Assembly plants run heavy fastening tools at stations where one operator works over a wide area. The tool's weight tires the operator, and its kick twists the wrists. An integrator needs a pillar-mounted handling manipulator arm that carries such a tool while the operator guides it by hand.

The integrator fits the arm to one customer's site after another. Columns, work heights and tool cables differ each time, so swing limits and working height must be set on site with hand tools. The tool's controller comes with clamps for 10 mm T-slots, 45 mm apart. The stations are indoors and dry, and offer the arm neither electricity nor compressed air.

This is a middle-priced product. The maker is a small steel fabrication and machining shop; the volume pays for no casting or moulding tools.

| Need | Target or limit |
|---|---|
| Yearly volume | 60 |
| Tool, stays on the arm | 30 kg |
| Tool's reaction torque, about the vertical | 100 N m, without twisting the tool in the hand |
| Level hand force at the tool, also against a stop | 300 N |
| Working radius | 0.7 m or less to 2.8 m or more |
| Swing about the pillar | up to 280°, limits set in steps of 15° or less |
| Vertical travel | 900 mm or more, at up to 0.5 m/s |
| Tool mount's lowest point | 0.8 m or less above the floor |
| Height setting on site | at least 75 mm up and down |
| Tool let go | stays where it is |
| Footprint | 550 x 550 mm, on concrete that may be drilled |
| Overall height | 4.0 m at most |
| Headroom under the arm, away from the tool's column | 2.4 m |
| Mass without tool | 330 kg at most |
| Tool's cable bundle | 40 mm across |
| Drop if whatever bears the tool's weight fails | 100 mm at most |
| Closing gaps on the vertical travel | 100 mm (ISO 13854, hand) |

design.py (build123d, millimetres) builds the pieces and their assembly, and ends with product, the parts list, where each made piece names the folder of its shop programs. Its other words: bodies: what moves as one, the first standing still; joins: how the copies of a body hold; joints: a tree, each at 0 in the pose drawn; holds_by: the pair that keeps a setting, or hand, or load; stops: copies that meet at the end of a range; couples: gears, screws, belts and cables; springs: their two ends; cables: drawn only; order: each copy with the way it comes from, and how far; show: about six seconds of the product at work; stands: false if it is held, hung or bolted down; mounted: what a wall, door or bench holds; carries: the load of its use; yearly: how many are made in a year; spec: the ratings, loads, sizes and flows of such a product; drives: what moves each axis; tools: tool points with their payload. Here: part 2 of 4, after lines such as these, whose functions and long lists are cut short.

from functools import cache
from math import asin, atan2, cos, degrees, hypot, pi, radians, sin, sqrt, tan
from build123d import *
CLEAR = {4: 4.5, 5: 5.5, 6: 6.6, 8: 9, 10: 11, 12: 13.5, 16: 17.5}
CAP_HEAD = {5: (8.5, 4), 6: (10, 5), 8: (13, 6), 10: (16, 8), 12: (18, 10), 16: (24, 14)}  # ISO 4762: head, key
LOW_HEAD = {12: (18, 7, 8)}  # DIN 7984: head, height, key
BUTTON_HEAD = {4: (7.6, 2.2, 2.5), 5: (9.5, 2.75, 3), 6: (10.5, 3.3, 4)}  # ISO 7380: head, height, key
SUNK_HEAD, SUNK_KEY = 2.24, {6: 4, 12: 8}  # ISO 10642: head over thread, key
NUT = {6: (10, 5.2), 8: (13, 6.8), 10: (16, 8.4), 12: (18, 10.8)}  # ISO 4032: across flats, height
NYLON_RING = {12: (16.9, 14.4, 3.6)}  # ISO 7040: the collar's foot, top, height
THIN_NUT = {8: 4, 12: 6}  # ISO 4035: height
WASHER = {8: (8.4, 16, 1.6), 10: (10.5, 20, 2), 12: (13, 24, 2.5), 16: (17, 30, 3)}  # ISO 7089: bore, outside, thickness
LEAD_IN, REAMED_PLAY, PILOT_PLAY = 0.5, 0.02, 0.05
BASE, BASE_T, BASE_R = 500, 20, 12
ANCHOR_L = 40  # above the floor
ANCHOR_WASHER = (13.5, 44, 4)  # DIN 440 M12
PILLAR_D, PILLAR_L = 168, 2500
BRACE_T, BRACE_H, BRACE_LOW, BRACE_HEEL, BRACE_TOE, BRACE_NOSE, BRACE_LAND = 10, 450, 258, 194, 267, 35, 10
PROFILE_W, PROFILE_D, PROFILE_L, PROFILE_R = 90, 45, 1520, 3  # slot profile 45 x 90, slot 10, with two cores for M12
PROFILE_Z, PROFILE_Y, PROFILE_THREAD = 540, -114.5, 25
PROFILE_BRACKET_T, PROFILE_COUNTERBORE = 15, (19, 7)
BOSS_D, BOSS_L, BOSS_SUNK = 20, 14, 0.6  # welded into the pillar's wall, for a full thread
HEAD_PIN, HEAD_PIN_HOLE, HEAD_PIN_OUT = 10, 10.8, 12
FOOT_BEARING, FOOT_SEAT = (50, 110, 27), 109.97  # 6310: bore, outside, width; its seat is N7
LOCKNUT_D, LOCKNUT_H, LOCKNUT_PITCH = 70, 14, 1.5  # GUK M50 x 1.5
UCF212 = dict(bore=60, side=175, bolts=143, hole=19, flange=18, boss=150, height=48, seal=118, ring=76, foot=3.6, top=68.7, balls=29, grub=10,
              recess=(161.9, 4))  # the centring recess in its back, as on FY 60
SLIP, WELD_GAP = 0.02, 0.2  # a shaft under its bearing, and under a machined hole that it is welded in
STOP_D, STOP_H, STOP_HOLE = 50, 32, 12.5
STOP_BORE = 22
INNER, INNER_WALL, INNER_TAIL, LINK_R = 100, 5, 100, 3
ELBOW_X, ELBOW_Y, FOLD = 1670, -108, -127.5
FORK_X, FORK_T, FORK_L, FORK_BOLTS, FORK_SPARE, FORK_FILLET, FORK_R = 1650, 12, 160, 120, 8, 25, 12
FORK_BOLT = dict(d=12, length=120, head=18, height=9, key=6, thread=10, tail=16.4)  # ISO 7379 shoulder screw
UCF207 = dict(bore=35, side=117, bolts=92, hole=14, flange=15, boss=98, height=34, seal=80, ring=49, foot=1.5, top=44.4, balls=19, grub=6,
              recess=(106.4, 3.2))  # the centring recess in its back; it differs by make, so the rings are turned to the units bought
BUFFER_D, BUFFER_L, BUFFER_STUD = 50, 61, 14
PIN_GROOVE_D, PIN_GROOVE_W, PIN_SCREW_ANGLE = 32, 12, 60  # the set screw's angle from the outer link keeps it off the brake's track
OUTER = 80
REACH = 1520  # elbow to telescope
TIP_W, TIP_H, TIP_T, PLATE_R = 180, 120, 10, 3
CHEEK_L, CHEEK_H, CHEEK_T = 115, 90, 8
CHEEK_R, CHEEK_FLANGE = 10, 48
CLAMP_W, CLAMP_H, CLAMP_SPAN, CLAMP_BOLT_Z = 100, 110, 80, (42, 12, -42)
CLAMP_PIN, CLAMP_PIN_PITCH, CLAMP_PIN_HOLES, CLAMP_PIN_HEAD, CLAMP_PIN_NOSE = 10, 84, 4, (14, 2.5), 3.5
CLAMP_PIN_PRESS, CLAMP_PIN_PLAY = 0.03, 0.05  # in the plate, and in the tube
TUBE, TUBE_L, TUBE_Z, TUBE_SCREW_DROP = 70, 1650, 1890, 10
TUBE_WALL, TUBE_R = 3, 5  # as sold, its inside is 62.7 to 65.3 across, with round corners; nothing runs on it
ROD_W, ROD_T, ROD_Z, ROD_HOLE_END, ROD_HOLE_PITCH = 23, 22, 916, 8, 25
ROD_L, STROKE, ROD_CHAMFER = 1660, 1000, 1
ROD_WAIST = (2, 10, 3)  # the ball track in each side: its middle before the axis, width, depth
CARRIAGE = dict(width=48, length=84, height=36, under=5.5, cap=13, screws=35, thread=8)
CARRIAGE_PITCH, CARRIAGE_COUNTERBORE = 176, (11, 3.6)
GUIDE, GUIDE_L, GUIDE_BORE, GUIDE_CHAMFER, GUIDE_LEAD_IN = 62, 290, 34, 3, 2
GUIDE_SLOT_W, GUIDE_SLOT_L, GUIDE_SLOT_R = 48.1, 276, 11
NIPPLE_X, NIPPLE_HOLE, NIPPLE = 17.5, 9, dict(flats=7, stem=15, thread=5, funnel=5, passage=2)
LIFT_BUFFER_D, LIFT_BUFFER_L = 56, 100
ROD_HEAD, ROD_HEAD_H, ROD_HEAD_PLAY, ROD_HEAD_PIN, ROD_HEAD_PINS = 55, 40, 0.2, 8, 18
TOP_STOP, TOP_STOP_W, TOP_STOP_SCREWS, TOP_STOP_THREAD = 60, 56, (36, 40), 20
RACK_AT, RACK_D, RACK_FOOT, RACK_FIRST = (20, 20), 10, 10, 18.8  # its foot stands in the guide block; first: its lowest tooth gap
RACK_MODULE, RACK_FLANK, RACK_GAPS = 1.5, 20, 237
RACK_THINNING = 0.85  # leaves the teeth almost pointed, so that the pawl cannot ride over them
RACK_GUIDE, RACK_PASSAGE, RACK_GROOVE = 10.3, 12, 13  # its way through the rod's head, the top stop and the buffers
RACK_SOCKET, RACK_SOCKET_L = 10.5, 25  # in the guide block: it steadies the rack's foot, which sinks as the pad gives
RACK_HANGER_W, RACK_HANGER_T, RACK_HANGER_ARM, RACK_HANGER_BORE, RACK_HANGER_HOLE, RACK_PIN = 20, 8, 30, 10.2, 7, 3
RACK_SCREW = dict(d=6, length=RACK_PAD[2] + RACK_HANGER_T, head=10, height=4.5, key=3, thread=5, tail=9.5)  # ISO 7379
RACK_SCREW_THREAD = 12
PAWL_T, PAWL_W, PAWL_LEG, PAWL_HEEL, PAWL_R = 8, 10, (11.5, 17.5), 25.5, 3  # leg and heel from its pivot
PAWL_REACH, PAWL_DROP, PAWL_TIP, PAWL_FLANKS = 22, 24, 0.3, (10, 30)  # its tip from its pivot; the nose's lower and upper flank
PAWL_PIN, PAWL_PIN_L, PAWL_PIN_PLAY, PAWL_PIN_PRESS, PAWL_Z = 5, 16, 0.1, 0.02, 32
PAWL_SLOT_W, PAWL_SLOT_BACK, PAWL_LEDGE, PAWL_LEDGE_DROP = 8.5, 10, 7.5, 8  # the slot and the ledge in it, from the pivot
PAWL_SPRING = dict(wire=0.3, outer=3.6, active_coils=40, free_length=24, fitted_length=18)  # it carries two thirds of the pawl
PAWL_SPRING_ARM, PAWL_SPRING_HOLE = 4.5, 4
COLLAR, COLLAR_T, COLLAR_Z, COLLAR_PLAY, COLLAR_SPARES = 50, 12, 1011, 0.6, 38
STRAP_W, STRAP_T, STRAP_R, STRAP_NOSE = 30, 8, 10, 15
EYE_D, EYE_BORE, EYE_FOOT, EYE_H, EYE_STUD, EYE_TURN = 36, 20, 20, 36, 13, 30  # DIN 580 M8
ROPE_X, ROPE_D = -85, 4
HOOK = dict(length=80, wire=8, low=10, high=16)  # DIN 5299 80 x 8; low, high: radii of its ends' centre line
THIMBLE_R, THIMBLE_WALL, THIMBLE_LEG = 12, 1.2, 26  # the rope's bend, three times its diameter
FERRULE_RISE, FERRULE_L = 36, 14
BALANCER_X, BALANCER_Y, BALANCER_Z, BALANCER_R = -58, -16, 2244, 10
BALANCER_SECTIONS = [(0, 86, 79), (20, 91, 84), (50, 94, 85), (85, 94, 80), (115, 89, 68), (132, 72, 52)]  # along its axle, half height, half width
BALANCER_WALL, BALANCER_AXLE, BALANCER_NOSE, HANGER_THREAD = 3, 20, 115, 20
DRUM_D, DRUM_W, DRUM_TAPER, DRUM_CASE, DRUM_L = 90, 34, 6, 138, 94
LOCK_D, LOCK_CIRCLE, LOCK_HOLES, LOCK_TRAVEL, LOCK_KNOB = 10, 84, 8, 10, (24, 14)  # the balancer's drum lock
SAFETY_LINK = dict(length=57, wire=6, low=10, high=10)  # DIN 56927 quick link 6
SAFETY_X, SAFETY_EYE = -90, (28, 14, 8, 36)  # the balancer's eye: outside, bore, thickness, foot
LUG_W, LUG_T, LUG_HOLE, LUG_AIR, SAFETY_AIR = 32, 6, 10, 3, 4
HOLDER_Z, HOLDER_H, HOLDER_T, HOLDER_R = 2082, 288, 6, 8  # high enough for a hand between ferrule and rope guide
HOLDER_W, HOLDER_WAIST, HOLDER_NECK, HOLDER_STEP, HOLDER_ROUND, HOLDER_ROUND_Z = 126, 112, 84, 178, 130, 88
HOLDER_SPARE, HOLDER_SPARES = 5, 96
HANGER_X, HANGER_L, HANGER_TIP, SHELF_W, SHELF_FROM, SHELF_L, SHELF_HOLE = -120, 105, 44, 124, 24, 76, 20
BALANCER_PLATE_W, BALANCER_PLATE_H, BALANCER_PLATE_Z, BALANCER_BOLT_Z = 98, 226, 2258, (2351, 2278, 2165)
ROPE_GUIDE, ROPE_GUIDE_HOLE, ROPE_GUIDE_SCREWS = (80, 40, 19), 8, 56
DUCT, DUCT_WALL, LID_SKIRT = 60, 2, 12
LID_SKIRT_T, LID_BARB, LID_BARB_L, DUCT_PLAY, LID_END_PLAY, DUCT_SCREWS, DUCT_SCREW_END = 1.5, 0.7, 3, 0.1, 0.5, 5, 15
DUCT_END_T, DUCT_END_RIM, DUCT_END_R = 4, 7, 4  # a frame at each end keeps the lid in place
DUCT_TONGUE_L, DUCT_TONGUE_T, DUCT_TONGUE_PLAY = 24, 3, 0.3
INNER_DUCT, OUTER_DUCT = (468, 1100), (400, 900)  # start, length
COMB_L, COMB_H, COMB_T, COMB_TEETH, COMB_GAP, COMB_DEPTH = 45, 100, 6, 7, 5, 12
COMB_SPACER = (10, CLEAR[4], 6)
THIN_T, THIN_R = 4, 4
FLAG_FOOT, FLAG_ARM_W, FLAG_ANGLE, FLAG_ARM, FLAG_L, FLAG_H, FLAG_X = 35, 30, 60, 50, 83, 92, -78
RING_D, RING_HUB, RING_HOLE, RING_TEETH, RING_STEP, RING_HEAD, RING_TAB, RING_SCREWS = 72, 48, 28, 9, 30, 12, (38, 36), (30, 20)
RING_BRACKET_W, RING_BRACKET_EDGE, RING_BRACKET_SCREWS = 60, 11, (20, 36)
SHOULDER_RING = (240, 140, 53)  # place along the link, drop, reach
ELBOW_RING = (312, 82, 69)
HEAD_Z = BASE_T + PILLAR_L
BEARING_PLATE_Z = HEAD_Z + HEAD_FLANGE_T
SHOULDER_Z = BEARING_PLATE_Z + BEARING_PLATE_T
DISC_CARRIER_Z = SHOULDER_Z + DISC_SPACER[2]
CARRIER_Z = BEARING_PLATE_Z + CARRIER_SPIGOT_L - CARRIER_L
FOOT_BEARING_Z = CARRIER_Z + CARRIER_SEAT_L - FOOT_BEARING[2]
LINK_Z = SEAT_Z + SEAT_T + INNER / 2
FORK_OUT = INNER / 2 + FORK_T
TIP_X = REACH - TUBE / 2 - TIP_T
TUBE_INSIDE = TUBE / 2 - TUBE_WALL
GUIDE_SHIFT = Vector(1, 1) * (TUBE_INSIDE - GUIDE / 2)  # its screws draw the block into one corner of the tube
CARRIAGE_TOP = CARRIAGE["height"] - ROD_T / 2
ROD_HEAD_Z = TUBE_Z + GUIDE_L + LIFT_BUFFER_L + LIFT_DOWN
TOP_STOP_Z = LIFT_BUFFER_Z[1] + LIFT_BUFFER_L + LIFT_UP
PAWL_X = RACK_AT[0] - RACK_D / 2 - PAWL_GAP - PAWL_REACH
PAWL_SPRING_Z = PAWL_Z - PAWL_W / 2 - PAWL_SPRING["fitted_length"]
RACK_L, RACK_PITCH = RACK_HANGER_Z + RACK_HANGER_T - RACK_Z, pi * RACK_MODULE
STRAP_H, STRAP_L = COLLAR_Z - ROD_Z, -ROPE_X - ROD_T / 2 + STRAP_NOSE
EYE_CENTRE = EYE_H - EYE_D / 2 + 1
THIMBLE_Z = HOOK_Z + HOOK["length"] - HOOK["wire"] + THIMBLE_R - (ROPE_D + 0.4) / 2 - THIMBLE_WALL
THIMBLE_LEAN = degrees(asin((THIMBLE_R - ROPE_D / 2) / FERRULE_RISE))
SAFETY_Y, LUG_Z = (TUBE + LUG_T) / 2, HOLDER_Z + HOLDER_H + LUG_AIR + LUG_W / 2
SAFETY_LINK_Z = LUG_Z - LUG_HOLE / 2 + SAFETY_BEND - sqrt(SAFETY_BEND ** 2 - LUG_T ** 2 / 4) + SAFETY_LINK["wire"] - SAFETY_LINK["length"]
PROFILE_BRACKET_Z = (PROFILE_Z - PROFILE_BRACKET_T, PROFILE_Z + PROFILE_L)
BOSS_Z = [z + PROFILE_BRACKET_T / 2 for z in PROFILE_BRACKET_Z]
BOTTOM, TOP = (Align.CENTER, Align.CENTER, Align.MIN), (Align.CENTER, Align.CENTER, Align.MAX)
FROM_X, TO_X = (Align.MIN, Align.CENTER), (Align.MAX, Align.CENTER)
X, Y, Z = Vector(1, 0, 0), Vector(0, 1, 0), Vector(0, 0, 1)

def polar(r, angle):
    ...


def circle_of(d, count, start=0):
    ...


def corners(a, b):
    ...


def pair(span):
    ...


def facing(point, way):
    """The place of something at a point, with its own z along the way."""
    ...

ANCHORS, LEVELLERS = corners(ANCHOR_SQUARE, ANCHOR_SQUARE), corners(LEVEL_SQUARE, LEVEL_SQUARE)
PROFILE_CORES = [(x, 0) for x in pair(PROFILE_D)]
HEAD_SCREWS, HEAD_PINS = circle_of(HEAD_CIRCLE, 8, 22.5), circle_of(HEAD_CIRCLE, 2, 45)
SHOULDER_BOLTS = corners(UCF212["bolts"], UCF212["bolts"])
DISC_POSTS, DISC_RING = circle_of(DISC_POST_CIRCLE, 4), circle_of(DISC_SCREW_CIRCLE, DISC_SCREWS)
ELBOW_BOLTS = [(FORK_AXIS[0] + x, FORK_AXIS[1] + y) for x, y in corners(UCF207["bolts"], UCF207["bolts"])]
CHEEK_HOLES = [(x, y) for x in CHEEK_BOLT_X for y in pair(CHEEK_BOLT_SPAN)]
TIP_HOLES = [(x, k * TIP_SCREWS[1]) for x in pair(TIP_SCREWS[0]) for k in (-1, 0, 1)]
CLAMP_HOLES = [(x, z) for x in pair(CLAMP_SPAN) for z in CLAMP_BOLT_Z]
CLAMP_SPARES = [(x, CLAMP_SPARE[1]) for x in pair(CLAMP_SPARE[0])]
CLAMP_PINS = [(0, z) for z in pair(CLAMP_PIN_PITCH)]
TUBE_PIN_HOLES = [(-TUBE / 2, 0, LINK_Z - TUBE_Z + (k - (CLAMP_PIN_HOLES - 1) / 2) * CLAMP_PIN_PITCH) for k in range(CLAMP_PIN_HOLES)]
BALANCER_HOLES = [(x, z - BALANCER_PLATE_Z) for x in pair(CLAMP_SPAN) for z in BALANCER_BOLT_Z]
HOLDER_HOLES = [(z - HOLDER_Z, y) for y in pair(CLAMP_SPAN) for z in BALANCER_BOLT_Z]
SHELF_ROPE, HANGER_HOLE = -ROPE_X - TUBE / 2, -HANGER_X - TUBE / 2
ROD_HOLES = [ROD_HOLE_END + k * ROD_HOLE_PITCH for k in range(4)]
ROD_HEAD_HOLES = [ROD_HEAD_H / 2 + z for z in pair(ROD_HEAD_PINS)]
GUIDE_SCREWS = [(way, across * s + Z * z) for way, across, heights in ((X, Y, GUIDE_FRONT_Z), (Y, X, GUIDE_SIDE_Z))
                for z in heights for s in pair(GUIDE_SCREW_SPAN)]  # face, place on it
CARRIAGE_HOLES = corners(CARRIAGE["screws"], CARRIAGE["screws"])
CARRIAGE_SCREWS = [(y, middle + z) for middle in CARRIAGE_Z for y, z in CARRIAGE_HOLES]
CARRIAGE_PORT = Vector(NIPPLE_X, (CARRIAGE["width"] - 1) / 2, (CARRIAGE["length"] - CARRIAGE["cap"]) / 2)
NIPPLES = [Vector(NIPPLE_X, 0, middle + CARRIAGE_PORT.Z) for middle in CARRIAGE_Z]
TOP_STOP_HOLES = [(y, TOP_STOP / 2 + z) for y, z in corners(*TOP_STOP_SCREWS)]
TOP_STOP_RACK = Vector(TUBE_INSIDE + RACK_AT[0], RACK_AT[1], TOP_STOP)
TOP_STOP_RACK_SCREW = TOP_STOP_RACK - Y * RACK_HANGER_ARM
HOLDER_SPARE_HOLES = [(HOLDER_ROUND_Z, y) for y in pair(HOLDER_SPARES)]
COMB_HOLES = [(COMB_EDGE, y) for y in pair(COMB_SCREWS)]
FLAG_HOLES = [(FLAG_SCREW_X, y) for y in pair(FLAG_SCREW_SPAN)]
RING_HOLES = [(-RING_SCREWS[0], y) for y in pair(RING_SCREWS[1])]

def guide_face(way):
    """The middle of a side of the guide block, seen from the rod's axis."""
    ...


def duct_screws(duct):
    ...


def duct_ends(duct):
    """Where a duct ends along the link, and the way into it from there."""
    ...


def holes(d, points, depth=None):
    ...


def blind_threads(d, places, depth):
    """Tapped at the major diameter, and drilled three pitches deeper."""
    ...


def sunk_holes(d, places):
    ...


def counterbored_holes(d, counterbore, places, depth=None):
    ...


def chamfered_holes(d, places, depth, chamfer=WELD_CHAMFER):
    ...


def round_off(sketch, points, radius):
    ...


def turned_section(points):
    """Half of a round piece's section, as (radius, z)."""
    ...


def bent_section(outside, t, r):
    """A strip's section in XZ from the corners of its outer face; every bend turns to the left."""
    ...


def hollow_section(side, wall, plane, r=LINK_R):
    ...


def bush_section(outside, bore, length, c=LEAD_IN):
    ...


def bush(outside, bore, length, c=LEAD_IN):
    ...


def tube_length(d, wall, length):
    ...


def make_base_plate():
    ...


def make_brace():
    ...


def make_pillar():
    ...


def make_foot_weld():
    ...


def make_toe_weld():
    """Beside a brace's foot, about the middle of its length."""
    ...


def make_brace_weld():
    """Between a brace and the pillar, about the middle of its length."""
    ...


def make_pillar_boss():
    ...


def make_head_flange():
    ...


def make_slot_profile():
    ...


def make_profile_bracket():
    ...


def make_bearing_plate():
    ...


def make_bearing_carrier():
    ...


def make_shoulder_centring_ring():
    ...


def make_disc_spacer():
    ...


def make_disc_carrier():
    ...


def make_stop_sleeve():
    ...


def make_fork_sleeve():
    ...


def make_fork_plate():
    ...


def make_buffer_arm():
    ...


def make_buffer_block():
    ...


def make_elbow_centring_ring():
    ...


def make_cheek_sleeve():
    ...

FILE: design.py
def make_cheek():
    with BuildPart() as piece:
        extrude(bent_section([(-CHEEK_L, 0), (0, 0), (0, CHEEK_FLANGE)], CHEEK_T, CHEEK_R), amount=CHEEK_H / 2, both=True)
        holes(CLEAR[8], CHEEK_HOLES)
        holes(CLEAR[8], [facing((0, y, x - OUTER / 2), X) for x, y in TIP_HOLES if x > 0])
        holes(4, [(FLAG_X + x, y) for x, y in FLAG_HOLES])
    return piece.part


def make_tip_plate():
    with BuildPart() as piece:
        with BuildSketch():
            RectangleRounded(TIP_W, TIP_H, PLATE_R)
        extrude(amount=TIP_T)
        holes(8, TIP_HOLES + CLAMP_HOLES)
        chamfered_holes(CLAMP_PIN, [facing((x, y, 0), -Z) for x, y in CLAMP_PINS], TIP_T, LEAD_IN)
    return piece.part


def clamp_pin_outline():
    """From under its head to its nose, as (diameter, z); the step to the nose lies inside the plate."""
    shank, nose, end = CLAMP_PIN + CLAMP_PIN_PRESS, CLAMP_PIN - CLAMP_PIN_PLAY, TIP_T + CLAMP_PIN_NOSE
    return [(shank, 0), (shank, TIP_T - 2), (nose, TIP_T - 1), (nose, end - LEAD_IN), (nose - 2 * LEAD_IN, end)]


def make_clamp_pin():
    outline, (head, height) = [(d / 2, z) for d, z in clamp_pin_outline()], CLAMP_PIN_HEAD
    with BuildPart() as piece:
        revolve(turned_section([(0, -height), (head / 2 - LEAD_IN, -height), (head / 2, LEAD_IN - height), (head / 2, 0),
                                *outline, (0, outline[-1][1])]), Axis.Z)
    return piece.part


def make_clamp_plate():
    with BuildPart() as piece:
        with BuildSketch():
            RectangleRounded(CLAMP_W, CLAMP_H, PLATE_R)
        extrude(amount=TIP_T)
        holes(CLEAR[8], CLAMP_HOLES)
        holes(CLEAR[6], CLAMP_SPARES)
    return piece.part


# ---------------------------------------------------------------- Telescope
def make_telescope_tube():
    with BuildPart() as piece:
        extrude(hollow_section(TUBE, TUBE_WALL, Plane.XY, TUBE_R), amount=TUBE_L)
        holes(CLEAR[5], [facing(way * TUBE / 2 + place, way) for way, place in GUIDE_SCREWS], TUBE_WALL + 1)
        holes(CLEAR[8], [facing((-TUBE / 2, y, TOP_STOP_Z - TUBE_Z + z), -X) for y, z in TOP_STOP_HOLES], TUBE_WALL + 1)
        holes(CLEAR[6], [facing((0, 0, TUBE_L - TUBE_SCREW_DROP), Y)])
        holes(CLAMP_PIN, [facing(point, -X) for point in TUBE_PIN_HOLES], TUBE_WALL + 1)
        holes(NIPPLE_HOLE, [facing(Y * TUBE / 2 + place, Y) for place in NIPPLES], TUBE_WALL + 1)
    return piece.part


def make_safety_lug():
    with BuildPart() as piece:
        with BuildSketch():
            Circle(LUG_W / 2)
            Rectangle(-SAFETY_X, LUG_W, align=FROM_X)
        extrude(amount=LUG_T)
        holes(LUG_HOLE, [(0, 0)])
    return piece.part


def guide_slot():
    """The slot for the carriages, as (across, up); it is open below, with a lead-in."""
    side, c = GUIDE_SLOT_W / 2, 2 * LEAD_IN
    half = [(side + c, 0), (side, c), (side, GUIDE_SLOT_L)]
    with BuildSketch(Plane.YZ.offset(CARRIAGE_TOP)) as slot:
        Polygon(*half, *((-y, z) for y, z in half[::-1]), align=None)
        round_off(slot, [(y, GUIDE_SLOT_L) for y in pair(GUIDE_SLOT_W)], GUIDE_SLOT_R)
    return slot.sketch


def make_guide_block():
    with BuildPart() as piece:
        with Locations(GUIDE_SHIFT):
            Box(GUIDE, GUIDE, GUIDE_L, align=BOTTOM)
        chamfer(piece.edges().group_by(Axis.Z)[-1], GUIDE_LEAD_IN)
        with BuildSketch() as outline:  # its corners clear those of the tube
            with Locations(GUIDE_SHIFT):
                Rectangle(GUIDE, GUIDE)
            chamfer(outline.vertices(), GUIDE_CHAMFER)
        extrude(amount=GUIDE_L, mode=Mode.INTERSECT)
        extrude(guide_slot(), amount=GUIDE, dir=-X, mode=Mode.SUBTRACT)
        holes(GUIDE_BORE, [(0, 0, GUIDE_L)], GUIDE_L - GUIDE_SLOT_L + GUIDE_SLOT_R)
        chamfered_holes(RACK_SOCKET, [(*RACK_AT, GUIDE_L)], RACK_SOCKET_L, 2 * LEAD_IN)
        with Locations((*RACK_AT, GUIDE_L - RACK_SOCKET_L)):  # the drill's point
            Cone(0, RACK_SOCKET / 2, 0.3 * RACK_SOCKET, align=TOP, mode=Mode.SUBTRACT)
        counterbored_holes(6, CARRIAGE_COUNTERBORE, [facing(guide_face(X) + Y * y + Z * z, X) for y, z in CARRIAGE_SCREWS], TUBE_INSIDE - CARRIAGE_TOP)
        for way, wall in ((X, CARRIAGE_TOP), (Y, GUIDE_SLOT_W / 2)):
            holes(5, [facing(guide_face(way) + place, way) for side, place in GUIDE_SCREWS if side == way], TUBE_INSIDE - wall)
        holes(NIPPLE_HOLE, [facing(guide_face(Y) + place, Y) for place in NIPPLES], TUBE_INSIDE - GUIDE_SLOT_W / 2)
    return piece.part


def pawl_pockets():
    """The pawl's slot in the rod's head, as (back end, floor): the ledge for the spring, and the floor for the heel. Both run into the rack's guide."""
    return (PAWL_X - PAWL_SLOT_BACK, PAWL_Z - PAWL_LEDGE_DROP), (PAWL_X + PAWL_LEDGE, PAWL_Z - PAWL_HEEL)


def make_rod_head():
    with BuildPart() as piece:
        with BuildSketch():
            Rectangle(ROD_HEAD, ROD_HEAD)
            Rectangle(ROD_T + ROD_HEAD_PLAY, ROD_W + ROD_HEAD_PLAY, mode=Mode.SUBTRACT)
        extrude(amount=ROD_HEAD_H)
        holes(ROD_HEAD_PIN, [facing((0, 0, z), X) for z in ROD_HEAD_HOLES])
        chamfered_holes(RACK_GUIDE, [(*RACK_AT, ROD_HEAD_H)], ROD_HEAD_H, LEAD_IN)
        for back, floor in pawl_pockets():
            with BuildSketch(Plane.XY.offset(floor)):
                with Locations((back, RACK_AT[1])):
                    SlotOverall(RACK_AT[0] + PAWL_SLOT_W / 2 - back, PAWL_SLOT_W, align=FROM_X)
            extrude(amount=ROD_HEAD_H, mode=Mode.SUBTRACT)
        holes(PAWL_SPRING_HOLE, [(PAWL_X + PAWL_SPRING_ARM, RACK_AT[1], ROD_HEAD_H)], ROD_HEAD_H - PAWL_SPRING_Z)
        chamfered_holes(PAWL_PIN - PAWL_PIN_PRESS, [facing((PAWL_X, ROD_HEAD / 2, PAWL_Z), Y)], PAWL_PIN_L + 1, LEAD_IN)
    return piece.part


def make_catch_pawl():
    """About its pivot, x toward the rack and y up; swung in, its nose lies on a tooth's flank."""
    (back, front), side, (under, over) = PAWL_LEG, PAWL_W / 2, (tan(radians(a)) for a in PAWL_FLANKS)
    low, high = (y - PAWL_DROP for y in pair(PAWL_TIP))
    throat = (front, high + (PAWL_REACH - front) * over)
    with BuildPart() as piece:
        with BuildSketch() as outline:
            Polygon((0, side), (0, -side), (back, -side), (back, -PAWL_HEEL), (PAWL_REACH - (PAWL_HEEL + low) / under, -PAWL_HEEL),
                    (PAWL_REACH, low), (PAWL_REACH, high), throat, (front, side), align=None)
            Circle(side)
            round_off(outline, [(back, -side), throat, (front, side)], PAWL_R)
        extrude(amount=PAWL_T)
        holes(PAWL_PIN + PAWL_PIN_PLAY, [(0, 0)])
    return piece.part


def make_catch_spring():
    return tube_length(PAWL_SPRING["outer"], PAWL_SPRING["wire"], PAWL_SPRING["fitted_length"])


def make_catch_rack():
    """Its teeth point to -x, and their tips lie on its round."""
    pitch_line, slope = RACK_MODULE - RACK_D / 2, tan(radians(RACK_FLANK))
    air, root, half = -RACK_D / 2 - 0.1, pitch_line + 1.25 * RACK_MODULE, RACK_PITCH / 4 + RACK_THINNING / 2
    gap = [(x, side * (half - (x - pitch_line) * slope)) for x, side in ((air, -1), (root, -1), (root, 1), (air, 1))]
    gaps = [(x, RACK_FIRST + k * RACK_PITCH + z) for k in range(RACK_GAPS) for x, z in gap]
    with BuildPart() as piece:
        Cylinder(RACK_D / 2, RACK_L, align=BOTTOM)
        chamfer(piece.edges().filter_by(GeomType.CIRCLE), 2 * LEAD_IN)
        holes(RACK_PIN, [facing((0, 0, RACK_L - RACK_HANGER_T / 2), X)])
        with BuildSketch(Plane.XZ):
            Polygon((-RACK_D, 0), *gaps, (-RACK_D, RACK_L), align=None)
        extrude(amount=RACK_D, both=True, mode=Mode.SUBTRACT)
    return piece.part


def make_rack_hanger():
    """Pinned on the rack's end; its arm slides on a shoulder screw, and keeps the teeth turned to the pawl."""
    with BuildPart() as piece:
        with BuildSketch():
            with Locations((0, -RACK_HANGER_ARM / 2)):
                SlotCenterToCenter(RACK_HANGER_ARM, RACK_HANGER_W, rotation=90)
        extrude(amount=RACK_HANGER_T)
        holes(RACK_HANGER_BORE, [(0, 0)])
        holes(RACK_HANGER_HOLE, [(0, -RACK_HANGER_ARM)])
        holes(RACK_PIN, [facing((0, 0, RACK_HANGER_T / 2), X)])
    return piece.part


def make_top_stop():
    with BuildPart() as piece:
        Box(TOP_STOP, TOP_STOP_W, TOP_STOP, align=(Align.MIN, Align.CENTER, Align.MIN))
        blind_threads(8, [facing((0, y, z), -X) for y, z in TOP_STOP_HOLES], TOP_STOP_THREAD)
        holes(RACK_PASSAGE, [TOP_STOP_RACK])
        blind_threads(RACK_SCREW["thread"], [TOP_STOP_RACK_SCREW], RACK_SCREW_THREAD)
    return piece.part

def make_collar():
    with BuildPart() as piece:
        with BuildSketch():
            RectangleRounded(COLLAR, COLLAR, PLATE_R)
            Rectangle(ROD_T + COLLAR_PLAY, ROD_W + COLLAR_PLAY, mode=Mode.SUBTRACT)
        extrude(amount=COLLAR_T)
        holes(5, corners(COLLAR_SPARES, COLLAR_SPARES))
        holes(6, [facing((-COLLAR / 2, 0, COLLAR_T / 2), -X)], COLLAR / 2)
    return piece.part


def make_eye_strap():
    with BuildPart() as piece:
        extrude(bent_section([(-STRAP_H, 0), (0, 0), (0, STRAP_L)], STRAP_T, STRAP_R), amount=STRAP_W / 2, both=True)
        holes(6, [(ROD_HOLES[1] - STRAP_H, 0)])
        holes(CLEAR[6], [(ROD_HOLES[2] - STRAP_H, 0)])
        holes(8, [facing((0, 0, STRAP_L - STRAP_NOSE), X)])
    return piece.part


def make_balancer_holder():
    straight, notch = HOLDER_R + HOLDER_T, SAFETY_LINK["wire"] + 2 * SAFETY_AIR
    with BuildPart() as piece:
        extrude(bent_section([(0, SHELF_L), (0, 0), (HOLDER_H, 0), (HOLDER_H, HANGER_L)], HOLDER_T, HOLDER_R), amount=HOLDER_NECK / 2, both=True)
        extrude(bent_section([(HOLDER_STEP, 0), (HOLDER_H, 0), (HOLDER_H, HANGER_L)], HOLDER_T, HOLDER_R), amount=HOLDER_W / 2, both=True)
        with BuildSketch():  # the web's round foot and waist
            with Locations((HOLDER_ROUND_Z, 0)):
                Circle(HOLDER_ROUND / 2)
                Rectangle(HOLDER_STEP - HOLDER_ROUND_Z, HOLDER_WAIST, align=FROM_X)
        extrude(amount=HOLDER_T)
        with BuildSketch(Plane.YZ):  # the shelf for the rope guide
            with Locations((0, SHELF_FROM)):
                RectangleRounded(SHELF_W, SHELF_L - SHELF_FROM, PLATE_R, align=(Align.CENTER, Align.MIN))
        extrude(amount=HOLDER_T)
        with BuildSketch(Plane.YZ.offset(HOLDER_H)):  # the hanger tapers to its screw
            Polygon((HOLDER_W / 2, straight + HOLDER_T), (HOLDER_W / 2, HANGER_L), (HANGER_TIP / 2, HANGER_L), align=None)
            mirror(about=Plane.YZ)
            with Locations((SAFETY_Y - SAFETY_LINK["high"] - notch / 2, -SAFETY_X - TUBE / 2)):  # for the safety link
                SlotOverall(HOLDER_W / 2, notch, align=FROM_X)
        extrude(amount=-HOLDER_T, mode=Mode.SUBTRACT)
        with Locations((0, 0, SHELF_ROPE)):  # the rope is laid in from behind
            Box(HOLDER_T, ROPE_GUIDE_HOLE, SHELF_L, align=(Align.MIN, Align.CENTER, Align.MIN), mode=Mode.SUBTRACT)
        holes(CLEAR[8], HOLDER_HOLES, HOLDER_T)
        holes(HOLDER_SPARE, HOLDER_SPARE_HOLES, HOLDER_T)
        holes(CLEAR[10], [facing((HOLDER_H, 0, HANGER_HOLE), X)], HOLDER_T)
        holes(SHELF_HOLE, [facing((0, 0, SHELF_ROPE), X)], HOLDER_T)
        holes(6, [facing((0, y, SHELF_ROPE), X) for y in pair(ROPE_GUIDE_SCREWS)], HOLDER_T)
    return piece.part


def make_balancer_plate():
    with BuildPart() as piece:
        with BuildSketch():
            RectangleRounded(BALANCER_PLATE_W, BALANCER_PLATE_H, PLATE_R)
        extrude(amount=HOLDER_T)
        holes(CLEAR[8], BALANCER_HOLES)
        holes(6, [(0, BALANCER_HOLES[0][1])])
    return piece.part


def make_rope_guide():
    with BuildPart() as piece:
        Box(*ROPE_GUIDE, align=BOTTOM)
        with Locations((0, 0, ROPE_GUIDE[2]), facing((0, 0, 0), -Z)):  # the rope runs in over a mouth at each end
            CounterSinkHole(ROPE_GUIDE_HOLE / 2, ROPE_GUIDE_HOLE, counter_sink_angle=90)
        holes(CLEAR[6], [(x, 0) for x in pair(ROPE_GUIDE_SCREWS)])
        # It slides over the rope, and its slot faces the other way than the shelf's
        Box(ROPE_GUIDE_HOLE, ROPE_GUIDE[1], ROPE_GUIDE[2], align=(Align.CENTER, Align.MAX, Align.MIN), mode=Mode.SUBTRACT)
    return piece.part


# ---------------------------------------------------------------- Cable ways
def duct_section():
    side, mouth, seam, w = DUCT / 2, DUCT - DUCT_WALL, DUCT - LID_SKIRT - DUCT_PLAY, DUCT_WALL
    neck, catch = side - LID_SKIRT_T - DUCT_PLAY, seam + LID_BARB_L + 2 * DUCT_PLAY
    half = [(0, side), (seam, side), (seam, neck - LID_BARB), (catch, neck - LID_BARB), (catch, neck), (mouth - w, neck), (mouth, neck - LID_BARB),
            (mouth, side - 2 * w), (seam - w, side - 2 * w), (seam - 2 * w, side - w), (w, side - w)]
    return [(y, -z) for y, z in half] + half[::-1]


def lid_section():
    side, seam, inside = DUCT / 2, DUCT - LID_SKIRT, DUCT / 2 - LID_SKIRT_T
    half = [(DUCT, side), (seam, side), (seam, inside), (seam + LID_BARB_L, inside - LID_BARB), (seam + LID_BARB_L, inside), (DUCT - DUCT_WALL, inside)]
    return half + [(y, -z) for y, z in half[::-1]]


def lid_span(duct):
    return LID_END_PLAY, duct[1] - LID_END_PLAY


def duct_length(section, span, screws=()):
    with BuildPart() as piece:
        with BuildSketch(Plane.YZ.offset(span[0])):
            Polygon(*section, align=None)
        extrude(amount=span[1] - span[0], dir=X)
        if screws:
            holes(CLEAR[4], [facing((x, 0, 0), Y) for x in screws])
    return piece.part


def make_inner_duct():
    return duct_length(duct_section(), (0, INNER_DUCT[1]), duct_screws(INNER_DUCT))


def make_outer_duct():
    return duct_length(duct_section(), (0, OUTER_DUCT[1]), duct_screws(OUTER_DUCT))


def make_inner_duct_lid():
    return duct_length(lid_section(), lid_span(INNER_DUCT))


def make_outer_duct_lid():
    return duct_length(lid_section(), lid_span(OUTER_DUCT))


def make_duct_end():
    window = DUCT - 2 * DUCT_END_RIM
    with BuildPart() as piece:
        with BuildSketch(Plane.YZ):
            with Locations((DUCT / 2, 0)):
                Rectangle(DUCT, DUCT)
                RectangleRounded(window, window, DUCT_END_R, mode=Mode.SUBTRACT)
        extrude(amount=-DUCT_END_T)
        chamfer(piece.edges().group_by(Axis.X)[0], 2 * LEAD_IN)
        with Locations((0, DUCT_WALL)):  # the tongue lies on the duct's floor, under its last screw
            Box(DUCT_TONGUE_L, DUCT_TONGUE_T, DUCT - 2 * (DUCT_WALL + DUCT_TONGUE_PLAY), align=(Align.MIN, Align.MIN, Align.CENTER))
        chamfer(piece.edges().filter_by(Axis.Y).group_by(Axis.X)[-1], 2 * LEAD_IN)
        holes(CLEAR[4], [facing((DUCT_SCREW_END, 0, 0), Y)])
    return piece.part


def make_comb():
    pitch = (COMB_H + COMB_GAP) / COMB_TEETH
    with BuildPart() as piece:
        with BuildSketch():
            Rectangle(COMB_L - COMB_DEPTH, COMB_H, align=FROM_X)
            with Locations((COMB_L, 0)), GridLocations(0, pitch, 1, COMB_TEETH):  # a cable tie goes round each tooth's neck
                Rectangle(COMB_DEPTH, COMB_GAP, align=TO_X)
                Rectangle(COMB_GAP, pitch - COMB_GAP, align=TO_X)
        extrude(amount=COMB_T)
        holes(CLEAR[4], COMB_HOLES)
    return piece.part


def make_comb_spacer():
    return bush(*COMB_SPACER)


FLAG_FACE = Plane(Rot(0, -FLAG_ANGLE, 0))  # the comb bracket's raised arm


def make_comb_bracket():
    with BuildPart() as piece:
        extrude(bent_section([(-FLAG_FOOT, 0), (0, 0), polar(FLAG_L, FLAG_ANGLE)], THIN_T, THIN_R), amount=FLAG_ARM_W / 2, both=True)
        holes(CLEAR[4], FLAG_HOLES)
        with BuildSketch(FLAG_FACE):
            with Locations((FLAG_ARM, 0)):
                Rectangle(FLAG_L - FLAG_ARM, FLAG_H, align=FROM_X)
        extrude(amount=THIN_T)
        holes(4, [FLAG_FACE.location * Pos(FLAG_ARM + x, y) for x, y in COMB_HOLES], THIN_T)
    return piece.part


def make_hose_ring():
    with BuildPart() as piece:
        with BuildSketch():
            with PolarLocations(RING_D / 2, RING_TEETH, -RING_STEP * (RING_TEETH - 1) / 2, RING_STEP * RING_TEETH):
                Rectangle(COMB_GAP, RING_HEAD, align=TO_X)
                Rectangle(RING_D / 4, COMB_GAP, align=TO_X)
            Circle(RING_D / 2, mode=Mode.INTERSECT)
            Circle(RING_HUB / 2)
            Rectangle(*RING_TAB, align=TO_X)
            Circle(RING_HOLE / 2, mode=Mode.SUBTRACT)
        extrude(amount=COMB_T)
        holes(CLEAR[4], RING_HOLES)
    return piece.part


def ring_bracket(ring):
    _, drop, reach = ring
    with BuildPart() as piece:
        extrude(bent_section([(-drop, 0), (0, 0), (0, reach - RING_SCREWS[0] + RING_BRACKET_EDGE)], THIN_T, THIN_R),
                amount=RING_BRACKET_W / 2, both=True)
        holes(CLEAR[4], [(RING_BRACKET_SCREWS[0] - drop, y) for y in pair(RING_BRACKET_SCREWS[1])])
        holes(4, [facing((0, y, reach + x), X) for x, y in RING_HOLES])
    return piece.part


def make_shoulder_ring_bracket():
    return ring_bracket(SHOULDER_RING)


def make_elbow_ring_bracket():
    return ring_bracket(ELBOW_RING)


# ---------------------------------------------------------------- Bought parts
def hex_socket(key, top, depth):
    with BuildSketch(Plane.XY.offset(top)) as socket:
        RegularPolygon(key / 2, 6, major_radius=False)
    extrude(socket.sketch, amount=-depth, mode=Mode.SUBTRACT)


@cache
def make_cap_screw(d, length, low=False):
    head, height, key = LOW_HEAD[d] if low else (CAP_HEAD[d][0], d, CAP_HEAD[d][1])
    r, c = d / 2, height / 10
    with BuildPart() as piece:
        revolve(turned_section([(0, -length), (r - 0.6, -length), (r, 0.6 - length), (r, 0),
                                (head / 2, 0), (head / 2, height - c), (head / 2 - c, height), (0, height)]), Axis.Z)
        hex_socket(key, height, 0.55 * height)
    return piece.part


@cache
def make_button_screw(d, length):
    head, height, key = BUTTON_HEAD[d]
    with BuildPart() as piece:
        with BuildSketch(Plane.XZ):
            with BuildLine():
                Polyline((0.4 * d, height), (0, height), (0, -length), (d / 2 - 0.6, -length),
                         (d / 2, 0.6 - length), (d / 2, 0), (head / 2, 0), (head / 2, 0.4))
                RadiusArc((head / 2, 0.4), (0.4 * d, height), -d)
            make_face()
        revolve(axis=Axis.Z)
        hex_socket(key, height, 0.6 * height)
    return piece.part


@cache
def make_sunk_screw(d, length):
    r, head = d / 2, SUNK_HEAD * d / 2
    with BuildPart() as piece:
        revolve(turned_section([(0, -length), (0.8 * r, -length), (r, 0.2 * r - length), (r, r - head), (head, 0), (0, 0)]), Axis.Z)
        hex_socket(SUNK_KEY[d], 0, 0.4 * d)
    return piece.part


@cache
def make_set_screw(d, length):
    with BuildPart() as piece:
        Cylinder(d / 2, length, align=TOP)
        chamfer(piece.edges().sort_by(Axis.Z)[0], 0.6)
        hex_socket(d / 2, 0, 0.39 * length)
    return piece.part


@cache
def make_nut(d, thin=False):
    flats, height = NUT[d][0], THIN_NUT[d] if thin else NUT[d][1]
    with BuildPart() as piece:
        with BuildSketch():
            RegularPolygon(flats / 2, 6, major_radius=False)
        extrude(amount=height)
        c = 0.1 * flats
        revolve(turned_section([(d / 2, 0), (flats / 2, 0), (flats / 2 + c, c), (flats / 2 + c, height - c), (flats / 2, height), (d / 2, height)]),
                Axis.Z, mode=Mode.INTERSECT)
    return piece.part


@cache
def make_nylon_nut(d):
    (foot, top, collar), height = NYLON_RING[d], NUT[d][1]
    with BuildPart() as piece:
        add(make_nut(d))
        revolve(turned_section([(d / 2, height), (foot / 2, height), (top / 2, height + collar), (d / 2, height + collar)]), Axis.Z)
    return piece.part


def shoulder_screw(screw):
    r, head, thread = (screw["d"] - SLIP) / 2, screw["head"] / 2, screw["thread"] / 2
    height, shoulder, end = screw["height"], -screw["length"], -screw["length"] - screw["tail"]
    with BuildPart() as piece:
        revolve(turned_section([(0, end), (thread - 0.6, end), (thread, end + 0.6), (thread, shoulder), (r, shoulder), (r, 0),
                                (head, 0), (head, height - 1), (head - 1, height), (0, height)]), Axis.Z)
        hex_socket(screw["key"], height, 0.55 * height)
    return piece.part


@cache
def make_fork_bolt():
    return shoulder_screw(FORK_BOLT)


def make_rack_screw():
    return shoulder_screw(RACK_SCREW)


@cache
def make_spring_pin(d, length):  # ISO 8752, as it sits in its hole; without its slit
    return bush(d, 0.6 * d, length, d / 20)


@cache
def make_ring(bore, outside, height):
    with BuildPart() as piece:
        with BuildSketch():
            Circle(outside / 2)
            Circle(bore / 2, mode=Mode.SUBTRACT)
        extrude(amount=height)
    return piece.part


@cache
def make_dowel(d, length):
    with BuildPart() as piece:
        Cylinder(d / 2, length, align=BOTTOM)
        chamfer(piece.edges().filter_by(GeomType.CIRCLE), d / 10)
    return piece.part


def rail_section(play=0):
    back, front, side, (middle, width, depth) = -ROD_T / 2 - play, ROD_T / 2 + play, ROD_W / 2 + play, ROD_WAIST
    low, high = (middle + x for x in pair(width - 2 * play))
    half = [(back, side), (low, side), (low + depth, side - depth), (high - depth, side - depth), (high, side), (front, side)]
    with BuildSketch() as section:
        Polygon(*((x, -y) for x, y in half), *half[::-1], align=None)
    return section.sketch


def make_rod():
    """The rail comes without fixing holes; its maker cuts it to length and drills these through its soft core."""
    with BuildPart() as piece:
        Box(ROD_T, ROD_W, ROD_L, align=BOTTOM)
        chamfer(piece.faces().filter_by(Plane.XY).edges(), ROD_CHAMFER)
        extrude(rail_section(), amount=ROD_L, mode=Mode.INTERSECT)
        holes(6, [facing((0, 0, z), X) for z in ROD_HOLES if z != ROD_HOLES[1]])
        sunk_holes(6, [facing((ROD_T / 2, 0, ROD_HOLES[1]), X)])
        holes(ROD_HEAD_PIN, [facing((0, 0, ROD_HEAD_Z - ROD_Z + z), X) for z in ROD_HEAD_HOLES])
    return piece.part


def make_carriage():
    depth, along_x = CARRIAGE["height"] - CARRIAGE["under"], (Align.MIN, Align.CENTER, Align.CENTER)
    with BuildPart() as piece:
        with Locations((CARRIAGE_TOP - depth, 0)):
            Box(depth, CARRIAGE["width"], CARRIAGE["length"] - 2 * CARRIAGE["cap"], align=along_x)
            Box(depth - 1, CARRIAGE["width"] - 1, CARRIAGE["length"], align=along_x)  # end caps with their wipers
        extrude(rail_section(SLIP), amount=CARRIAGE["length"], both=True, mode=Mode.SUBTRACT)
        holes(6, [facing((CARRIAGE_TOP, y, z), X) for y, z in CARRIAGE_HOLES], CARRIAGE["thread"])
        holes(6, [facing(CARRIAGE_PORT, Y)], NIPPLE["thread"] + 1)
    return piece.part


def make_lift_buffer():
    with BuildPart() as piece:
        add(make_ring(GUIDE_BORE, LIFT_BUFFER_D, LIFT_BUFFER_L))
        holes(RACK_GROOVE, [RACK_AT])
    return piece.part


def make_grease_nipple():  # without its ball and spring
    with BuildPart() as piece:
        with BuildSketch():
            RegularPolygon(NIPPLE["flats"] / 2, 6, major_radius=False)
        extrude(amount=NIPPLE["stem"])
        Cylinder(3, NIPPLE["thread"], align=TOP)
        with Locations((0, 0, NIPPLE["stem"])):
            CounterSinkHole(NIPPLE["passage"] / 2, NIPPLE["funnel"] / 2, counter_sink_angle=90)
    return piece.part


def grub_place(unit):
    """Where an insert bearing's set screw has its top face."""
    return facing((0, (unit["bore"] - SLIP) / 2 + unit["grub"], unit["top"] - 0.9 * unit["grub"]), Y)


def make_flange_housing(unit):
    """The cast housing of a UCF unit, with the insert's outer ring."""
    seal, balls = unit["seal"] / 2, unit["balls"]
    with BuildPart() as piece:
        with BuildSketch():
            RectangleRounded(unit["side"], unit["side"], (unit["side"] - unit["bolts"]) / 2)
        extrude(amount=unit["flange"])
        Cylinder(unit["boss"] / 2, unit["height"], align=BOTTOM)
        fillet(piece.edges().group_by(Axis.Z)[-1], unit["height"] / 8)
        fillet([e for e in piece.edges() if abs(e.center().Z - unit["flange"]) < 0.01], 2)
        revolve(turned_section([(0, 0), (seal, 0), (seal, balls - 4), (seal + 2, balls - 4), (seal + 2, balls + 4), (seal, balls + 4),
                                (seal, unit["height"]), (0, unit["height"])]), Axis.Z, mode=Mode.SUBTRACT)
        Cylinder(unit["recess"][0] / 2, unit["recess"][1], align=BOTTOM, mode=Mode.SUBTRACT)
        holes(unit["hole"], corners(unit["bolts"], unit["bolts"]))
    return piece.part


def make_flange_insert(unit):
    """The inner ring of a UCF unit, with its balls and the flingers that turn with it."""
    bore, ring, seal, balls, play = unit["bore"] / 2, unit["ring"] / 2, unit["seal"] / 2 - 0.05, unit["balls"], 0.02
    low, high = 2 * balls - unit["height"] + 2, unit["height"] - 2
    with BuildPart() as piece:
        revolve(turned_section([(bore, unit["foot"]), (ring, unit["foot"]), (ring, low),
                                (seal, low), (seal, balls - 4 + play), (seal + 2, balls - 4 + play),
                                (seal + 2, balls + 4 - play), (seal, balls + 4 - play), (seal, high), (ring, high),
                                (ring, unit["top"]), (bore, unit["top"])]), Axis.Z)
        holes(unit["grub"], [grub_place(unit)], unit["grub"] + 2)
    return piece.part


def make_bearing_ring(sizes, outer):
    bore, outside, width = sizes
    split, ridge, play = (bore + outside) / 4, (outside - bore) / 16, 0.02 * (not outer)
    edge = outside / 2 if outer else bore / 2
    with BuildPart() as piece:
        revolve(turned_section([(edge, 0), (split - play, 0), (split - play, width / 4 + play), (split + ridge - play, width / 4 + play),
                                (split + ridge - play, 3 * width / 4 - play), (split - play, 3 * width / 4 - play),
                                (split - play, width), (edge, width)]), Axis.Z)
    return piece.part


def make_locknut():
    with BuildPart() as piece:
        revolve(bush_section(LOCKNUT_D, FOOT_BEARING[0], LOCKNUT_H), Axis.Z)
        with PolarLocations(LOCKNUT_D / 2, 4):
            Box(5, 6, LOCKNUT_H, align=BOTTOM, mode=Mode.SUBTRACT)
    return piece.part


def make_stop():
    with BuildPart() as piece:
        add(make_ring(STOP_BORE, STOP_D, STOP_H))
        fillet(piece.edges().filter_by(GeomType.CIRCLE).group_by(SortBy.RADIUS)[-1], 1.5)
    return piece.part


def buffer_radius(z):
    return BUFFER_D / 2 * sqrt(1 - z / BUFFER_L)


def make_buffer():
    with BuildPart() as piece:
        with BuildSketch(Plane.XZ):
            with BuildLine():
                Polyline((0, BUFFER_L), (0, -BUFFER_STUD), (4, -BUFFER_STUD), (4, 0), (BUFFER_D / 2, 0))
                Bezier((BUFFER_D / 2, 0), (BUFFER_D / 4, BUFFER_L), (0, BUFFER_L))  # a parabola
            make_face()
        revolve(axis=Axis.Z)
    return piece.part


def make_eye_bolt():
    with BuildPart() as piece:
        Cylinder(4, EYE_STUD, align=TOP)
        Cone(EYE_FOOT / 2, EYE_FOOT / 3, 6, align=BOTTOM)
        with Locations((0, 0, EYE_CENTRE)):
            Torus((EYE_D + EYE_BORE) / 4, (EYE_D - EYE_BORE) / 4, rotation=(0, 90, 0))
    return piece.part


def closed_link(link):
    """A hook or quick link in XZ, standing on z = 0; its gate is drawn screwed shut"""
    r, low, high = link["wire"] / 2, link["low"], link["high"]
    foot, head = r + low, link["length"] - r - high
    lean = degrees(asin((high - low) / (head - foot)))
    (x0, z0), (x1, z1) = polar(low, -lean), polar(high, -lean)
    with BuildPart() as piece:
        with BuildLine(Plane.XZ):
            ThreePointArc((-x0, foot + z0), (0, r), (x0, foot + z0))
            Line((x0, foot + z0), (x1, head + z1))
            ThreePointArc((x1, head + z1), (0, head + high), (-x1, head + z1))
            Line((-x1, head + z1), (-x0, foot + z0))
        with BuildSketch(Plane(origin=(x0, 0, foot + z0), z_dir=(x1 - x0, 0, head + z1 - foot - z0))):
            Circle(r)
        sweep()
    return piece.part


def make_hook():
    return closed_link(HOOK)


def make_safety_link():
    return closed_link(SAFETY_LINK)


def thimble_leg(side, along=0):
    """A place on the rope's centre line, from where it leaves the thimble's bend; its z runs on toward the ferrule."""
    return Rot(0, -side * THIMBLE_LEAN, 0) * Pos(side * THIMBLE_R, 0, along)


def make_thimble():
    groove = (ROPE_D + 0.4) / 2
    with BuildPart() as piece:
        with BuildLine():
            Line(thimble_leg(1, THIMBLE_LEG).position, thimble_leg(1).position)
            ThreePointArc(thimble_leg(1).position, (0, 0, -THIMBLE_R), thimble_leg(-1).position)
            Line(thimble_leg(-1).position, thimble_leg(-1, THIMBLE_LEG).position)
        with BuildSketch(Plane(thimble_leg(1, THIMBLE_LEG))):
            Circle(groove + THIMBLE_WALL)
            Circle(groove, mode=Mode.SUBTRACT)
            Rectangle(THIMBLE_R, THIMBLE_R, align=FROM_X, mode=Mode.SUBTRACT)
        sweep()
    return piece.part


# The balancer's own z runs along its axle, away from the tube, and its x points up.
BALANCER_TOP = HOLDER_Z + HOLDER_H - HOLDER_T - BALANCER_Z
BALANCER_ROPE, BALANCER_BOSS = BALANCER_X - ROPE_X, BALANCER_X - HANGER_X
BALANCER_BACK, DRUM_BACK = BALANCER_SECTIONS[-1][0], BALANCER_WALL + DRUM_L
BALANCER_EYE = Pos(SAFETY_LINK_Z + SAFETY_LINK["wire"] - BALANCER_Z, SAFETY_Y - BALANCER_Y, BALANCER_X - SAFETY_X) * Rot(90, 0, 0)
LOCK_PLACES = circle_of(LOCK_CIRCLE, LOCK_HOLES, 180)


def make_balancer_housing():
    w, axle = BALANCER_WALL, BALANCER_AXLE / 2
    with BuildPart() as piece:
        for z, half_height, half_width in BALANCER_SECTIONS:
            with BuildSketch(Plane.XY.offset(z)):
                Ellipse(half_height, half_width)
        loft()
        fillet(piece.faces().filter_by(Plane.XY).edges(), BALANCER_R)
        with Locations(facing((DRUM_CASE / 2, -BALANCER_Y, BALANCER_BOSS), X)):  # suspension boss
            Cone(26, 14, BALANCER_TOP - DRUM_CASE / 2, align=BOTTOM)
        with Locations(facing((-BALANCER_NOSE, -BALANCER_Y, BALANCER_ROPE), X)):  # rope outlet
            Cone(15, 22, 40, align=BOTTOM)
        with Locations((0, 0, BALANCER_BACK)):  # the worm that sets the spring
            Cylinder(24, 8, align=BOTTOM)
        with BuildSketch(Plane(BALANCER_EYE)):  # the eye for the second suspension
            Circle(SAFETY_EYE[0] / 2)
            Rectangle(SAFETY_EYE[3], SAFETY_EYE[0], align=TO_X)
            Circle(SAFETY_EYE[1] / 2, mode=Mode.SUBTRACT)
        extrude(amount=SAFETY_EYE[2] / 2, both=True)
        revolve(turned_section([(axle, w), (DRUM_CASE / 2 + w, w), (DRUM_CASE / 2 + w, w + DRUM_L), (axle, w + DRUM_L)]), Axis.Z, mode=Mode.SUBTRACT)
        holes(22, [facing((25 - BALANCER_NOSE, -BALANCER_Y, BALANCER_ROPE), X)], 30)
        holes(10, [facing((BALANCER_TOP, -BALANCER_Y, BALANCER_BOSS), X)], HANGER_THREAD)
        holes(LOCK_D, [(*LOCK_PLACES[0], BALANCER_BACK)], BALANCER_BACK - DRUM_BACK)
    return piece.part


def make_balancer_drum():  # tapered rope drum and spring case
    bore, r, case, front, back = BALANCER_AXLE / 2 + SLIP, DRUM_D / 2, DRUM_CASE / 2, BALANCER_WALL + 0.1, BALANCER_WALL + DRUM_L - 0.1
    low, high = (BALANCER_ROPE + z for z in pair(DRUM_W))
    with BuildPart() as piece:
        revolve(turned_section([(bore, front), (case, front), (case, low), (r - DRUM_TAPER, low),
                                (r + DRUM_TAPER, high), (case, high), (case, back), (bore, back)]), Axis.Z)
        holes(LOCK_D + 1, [(x, y, back) for x, y in LOCK_PLACES], LOCK_TRAVEL)
    return piece.part


def make_drum_lock():  # drawn out; pushed in, it holds the drum while a tool is changed
    knob, r = BALANCER_BACK + LOCK_TRAVEL, (LOCK_D - 0.1) / 2
    with BuildPart() as piece:
        revolve(turned_section([(0, DRUM_BACK + 1), (r, DRUM_BACK + 1), (r, knob), (LOCK_KNOB[0] / 2, knob),
                                (LOCK_KNOB[0] / 2, knob + LOCK_KNOB[1]), (0, knob + LOCK_KNOB[1])]), Axis.Z)
        fillet(piece.edges().group_by(Axis.Z)[-1], 3)
    return piece.part


def make_ferrule():  # swaged over both parts of the rope
    with BuildPart() as piece:
        with BuildSketch():
            SlotOverall(4 * ROPE_D, 2.5 * ROPE_D)
            SlotOverall(2 * ROPE_D + 0.4, ROPE_D + 0.4, mode=Mode.SUBTRACT)
        extrude(amount=FERRULE_L)
    return piece.part


# ---------------------------------------------------------------- Frames
FORK = Pos(FORK_X, 0, LINK_Z)
INNER_FRAME = Pos(0, 0, LINK_Z)
ELBOW = Pos(ELBOW_X, ELBOW_Y, LINK_Z)
OUTER_FRAME = ELBOW * Rot(0, 0, FOLD)  # x runs along the outer link
LIFT = OUTER_FRAME * Pos(REACH, 0, -LINK_Z)  # on the telescope's axis, at the floor
ALONG, ACROSS = Vector(*polar(1, FOLD)), Vector(*polar(1, FOLD + 90))
FLIP = Rot(180, 0, 0)
UPRIGHT = Plane.YZ.location  # a flat piece stands across the link
BACKWARD = Plane(origin=(0, 0, 0), x_dir=Z, z_dir=-X).location  # a bent piece lies on a back face, its x up
ON_SIDE = Rot(-90, 0, 0)  # a piece lies on a link's far wall
ELBOW_UNITS = [ELBOW * turn * Pos(0, 0, FORK_OUT) for turn in (Rot(), FLIP)]
FORK_SIDES = [(Rot(), 1), (FLIP, -1)]
ELBOW_LANDS = [FORK * Pos(x, y, up * (FORK_OUT + UCF207["flange"])) * turn for turn, up in FORK_SIDES for x, y in ELBOW_BOLTS]
CHEEKS = [OUTER_FRAME * turn * Pos(TIP_X, OUTER / 2) * ON_SIDE for turn in (Rot(), FLIP)]
FLAG = CHEEKS[0] * Pos(FLAG_X, 0, CHEEK_T)
FLAG_COMB = FLAG * FLAG_FACE.location * Pos(FLAG_ARM, 0, THIN_T)
ELBOW_SLEEVE = OUTER_FRAME * Rot(0, 0, PIN_SCREW_ANGLE - 90)  # y runs along the pin's set screw
BRAKE = ELBOW * ON_SIDE  # z runs from the elbow's axis through the inner link
BRACES = [Rot(0, 0, 45 + 90 * k) for k in range(4)]
RACK = LIFT * Pos(*RACK_AT)  # on the rack's axis, at the floor
PAWL = LIFT * Pos(PAWL_X, RACK_AT[1], ROD_HEAD_Z + PAWL_Z) * Rot(90, 0, 0)  # z runs along its pin, toward the rod
PAWL_SPRING_SEAT = LIFT * Pos(PAWL_X + PAWL_SPRING_ARM, RACK_AT[1], ROD_HEAD_Z + PAWL_SPRING_Z)
STRAP = LIFT * Pos(-ROD_T / 2, 0, COLLAR_Z) * BACKWARD
EYE = LIFT * Pos(ROPE_X, 0, COLLAR_Z) * Rot(0, 0, EYE_TURN)
THIMBLE = EYE * Pos(0, 0, THIMBLE_Z) * Rot(0, 0, 90)
HOLDER = LIFT * Pos(-TUBE / 2, 0, HOLDER_Z) * BACKWARD
BALANCER = LIFT * Pos(BALANCER_X, BALANCER_Y, BALANCER_Z) * BACKWARD
SIDES = [(INNER_FRAME, INNER, INNER_DUCT, SHOULDER_RING), (OUTER_FRAME, OUTER, OUTER_DUCT, ELBOW_RING)]
DUCT_ENDS = [frame * Pos(x, link / 2) * Rot(0, 90 - 90 * way, 0) for frame, link, duct, _ in SIDES for x, way in duct_ends(duct)]
SHOULDER_BRACKET = INNER_FRAME * Plane(origin=(SHOULDER_RING[0], INNER / 2 + THIN_T, INNER / 2 - SHOULDER_RING[1]), x_dir=-Z, z_dir=-Y).location
ELBOW_BRACKET = OUTER_FRAME * Plane(origin=(ELBOW_RING[0], OUTER / 2, OUTER / 2 - ELBOW_RING[1]), x_dir=-Z, z_dir=Y).location
RINGS = [bracket * Plane(origin=(-THIN_T, 0, ring[2]), x_dir=Z, z_dir=-X).location
         for bracket, ring in ((SHOULDER_BRACKET, SHOULDER_RING), (ELBOW_BRACKET, ELBOW_RING))]

if __name__ == "__main__":
    cap, button, sunk, grub = make_cap_screw, make_button_screw, make_sunk_screw, make_set_screw
    brace, profile_bracket, disc_spacer, stop, stop_sleeve = make_brace(), make_profile_bracket(), make_disc_spacer(), make_stop(), make_stop_sleeve()
    boss, toe_weld, brace_weld, cheek_sleeve = make_pillar_boss(), make_toe_weld(), make_brace_weld(), make_cheek_sleeve()

    fork_sleeve, fork_plate, arm, block, buffer = make_fork_sleeve(), make_fork_plate(), make_buffer_arm(), make_buffer_block(), make_buffer()
    elbow_housing, elbow_insert, cheek = make_flange_housing(UCF207), make_flange_insert(UCF207), make_cheek()
    elbow_ring, clamp_pin, carriage, nipple = make_elbow_centring_ring(), make_clamp_pin(), make_carriage(), make_grease_nipple()
    comb, comb_spacer, hose_ring, duct_end = make_comb(), make_comb_spacer(), make_hose_ring(), make_duct_end()
    lift_buffer = make_lift_buffer()
    assembly = Compound(children=[
        Pos() * make_base_plate(),  # Base plate-1
        Pos(0, 0, BASE_T) * make_pillar(),  # Pillar-1
        *[facing((0, BOSS_SUNK - PILLAR_D / 2, z), Y) * boss for z in BOSS_Z],  # Pillar boss
        *[place * Pos(0, BRACE_T / 2, BASE_T) * Rot(90, 0, 0) * brace for place in BRACES],  # Brace
        Pos(0, 0, BASE_T) * make_foot_weld(),  # Foot weld-1
        *[place * Pos((BRACE_HEEL + BRACE_TOE) / 2, 0, BASE_T) * Rot(0, 0, turn) * Pos(0, BRACE_T / 2) * toe_weld for place in BRACES for turn in (0, 180)],  # Toe weld
        *[place * Pos(0, 0, BASE_T + (BRACE_LOW + BRACE_H) / 2) * turn * brace_weld for place in BRACES for turn in (Rot(), FLIP)],  # Brace weld
        Pos(0, 0, HEAD_Z) * make_head_flange(),  # Head flange-1
        *[Pos(x, y) * make_dowel(12, ANCHOR_L) for x, y in ANCHORS],  # Anchor
        *[Pos(x, y, BASE_T) * make_ring(*ANCHOR_WASHER) for x, y in ANCHORS],  # Anchor washer
        *[Pos(x, y, BASE_T + ANCHOR_WASHER[2]) * make_nut(12) for x, y in ANCHORS],  # Anchor nut
        *[Pos(x, y, BASE_T) * grub(12, BASE_T) for x, y in LEVELLERS],  # Levelling screw
        Pos(0, PROFILE_Y, PROFILE_Z) * make_slot_profile(),  # Slot profile-1
        Pos(0, PROFILE_Y, PROFILE_Z) * Rot(0, 180, 0) * profile_bracket,  # Profile bracket-1
        Pos(0, PROFILE_Y, PROFILE_Z + PROFILE_L) * profile_bracket,  # Profile bracket-2
        *[facing((x, PROFILE_Y, z), way) * Pos(0, 0, -PROFILE_COUNTERBORE[1]) * cap(12, 30, low=True) for z, way in ((PROFILE_BRACKET_Z[0], -Z), (PROFILE_BRACKET_Z[1] + PROFILE_BRACKET_T, Z)) for x, _ in PROFILE_CORES],  # Profile screw
        *[facing((0, PROFILE_Y - PROFILE_D / 2, z), -Y) * cap(10, 65) for z in BOSS_Z],  # Bracket screw
        Pos(0, 0, BEARING_PLATE_Z) * make_bearing_plate(),  # Bearing plate-1
        Pos(0, 0, CARRIER_Z) * make_bearing_carrier(),  # Bearing carrier-1
        *[Pos(x, y, BEARING_PLATE_Z - HEAD_PIN_OUT) * make_spring_pin(HEAD_PIN, 30) for x, y in HEAD_PINS],  # Head pin
        *[facing((x, y, HEAD_Z), -Z) * cap(12, 35) for x, y in HEAD_SCREWS],  # Head screw
        Pos(0, 0, SHOULDER_Z) * make_shoulder_centring_ring(),  # Shoulder centring ring-1
        Pos(0, 0, SHOULDER_Z) * make_flange_housing(UCF212),  # Shoulder bearing housing-1
        *[Pos(x, y, SHOULDER_Z + UCF212["flange"]) * make_ring(*WASHER[16]) for x, y in SHOULDER_BOLTS],  # Shoulder bearing washer
        *[Pos(x, y, SHOULDER_Z + UCF212["flange"] + WASHER[16][2]) * cap(16, 40) for x, y in SHOULDER_BOLTS],  # Shoulder bearing screw
        Pos(0, 0, FOOT_BEARING_Z) * make_bearing_ring(FOOT_BEARING, True),  # Foot bearing outer ring-1
        *[Pos(x, y, SHOULDER_Z) * disc_spacer for x, y in DISC_POSTS],  # Disc spacer
        Pos(0, 0, DISC_CARRIER_Z) * make_disc_carrier(),  # Disc carrier-1
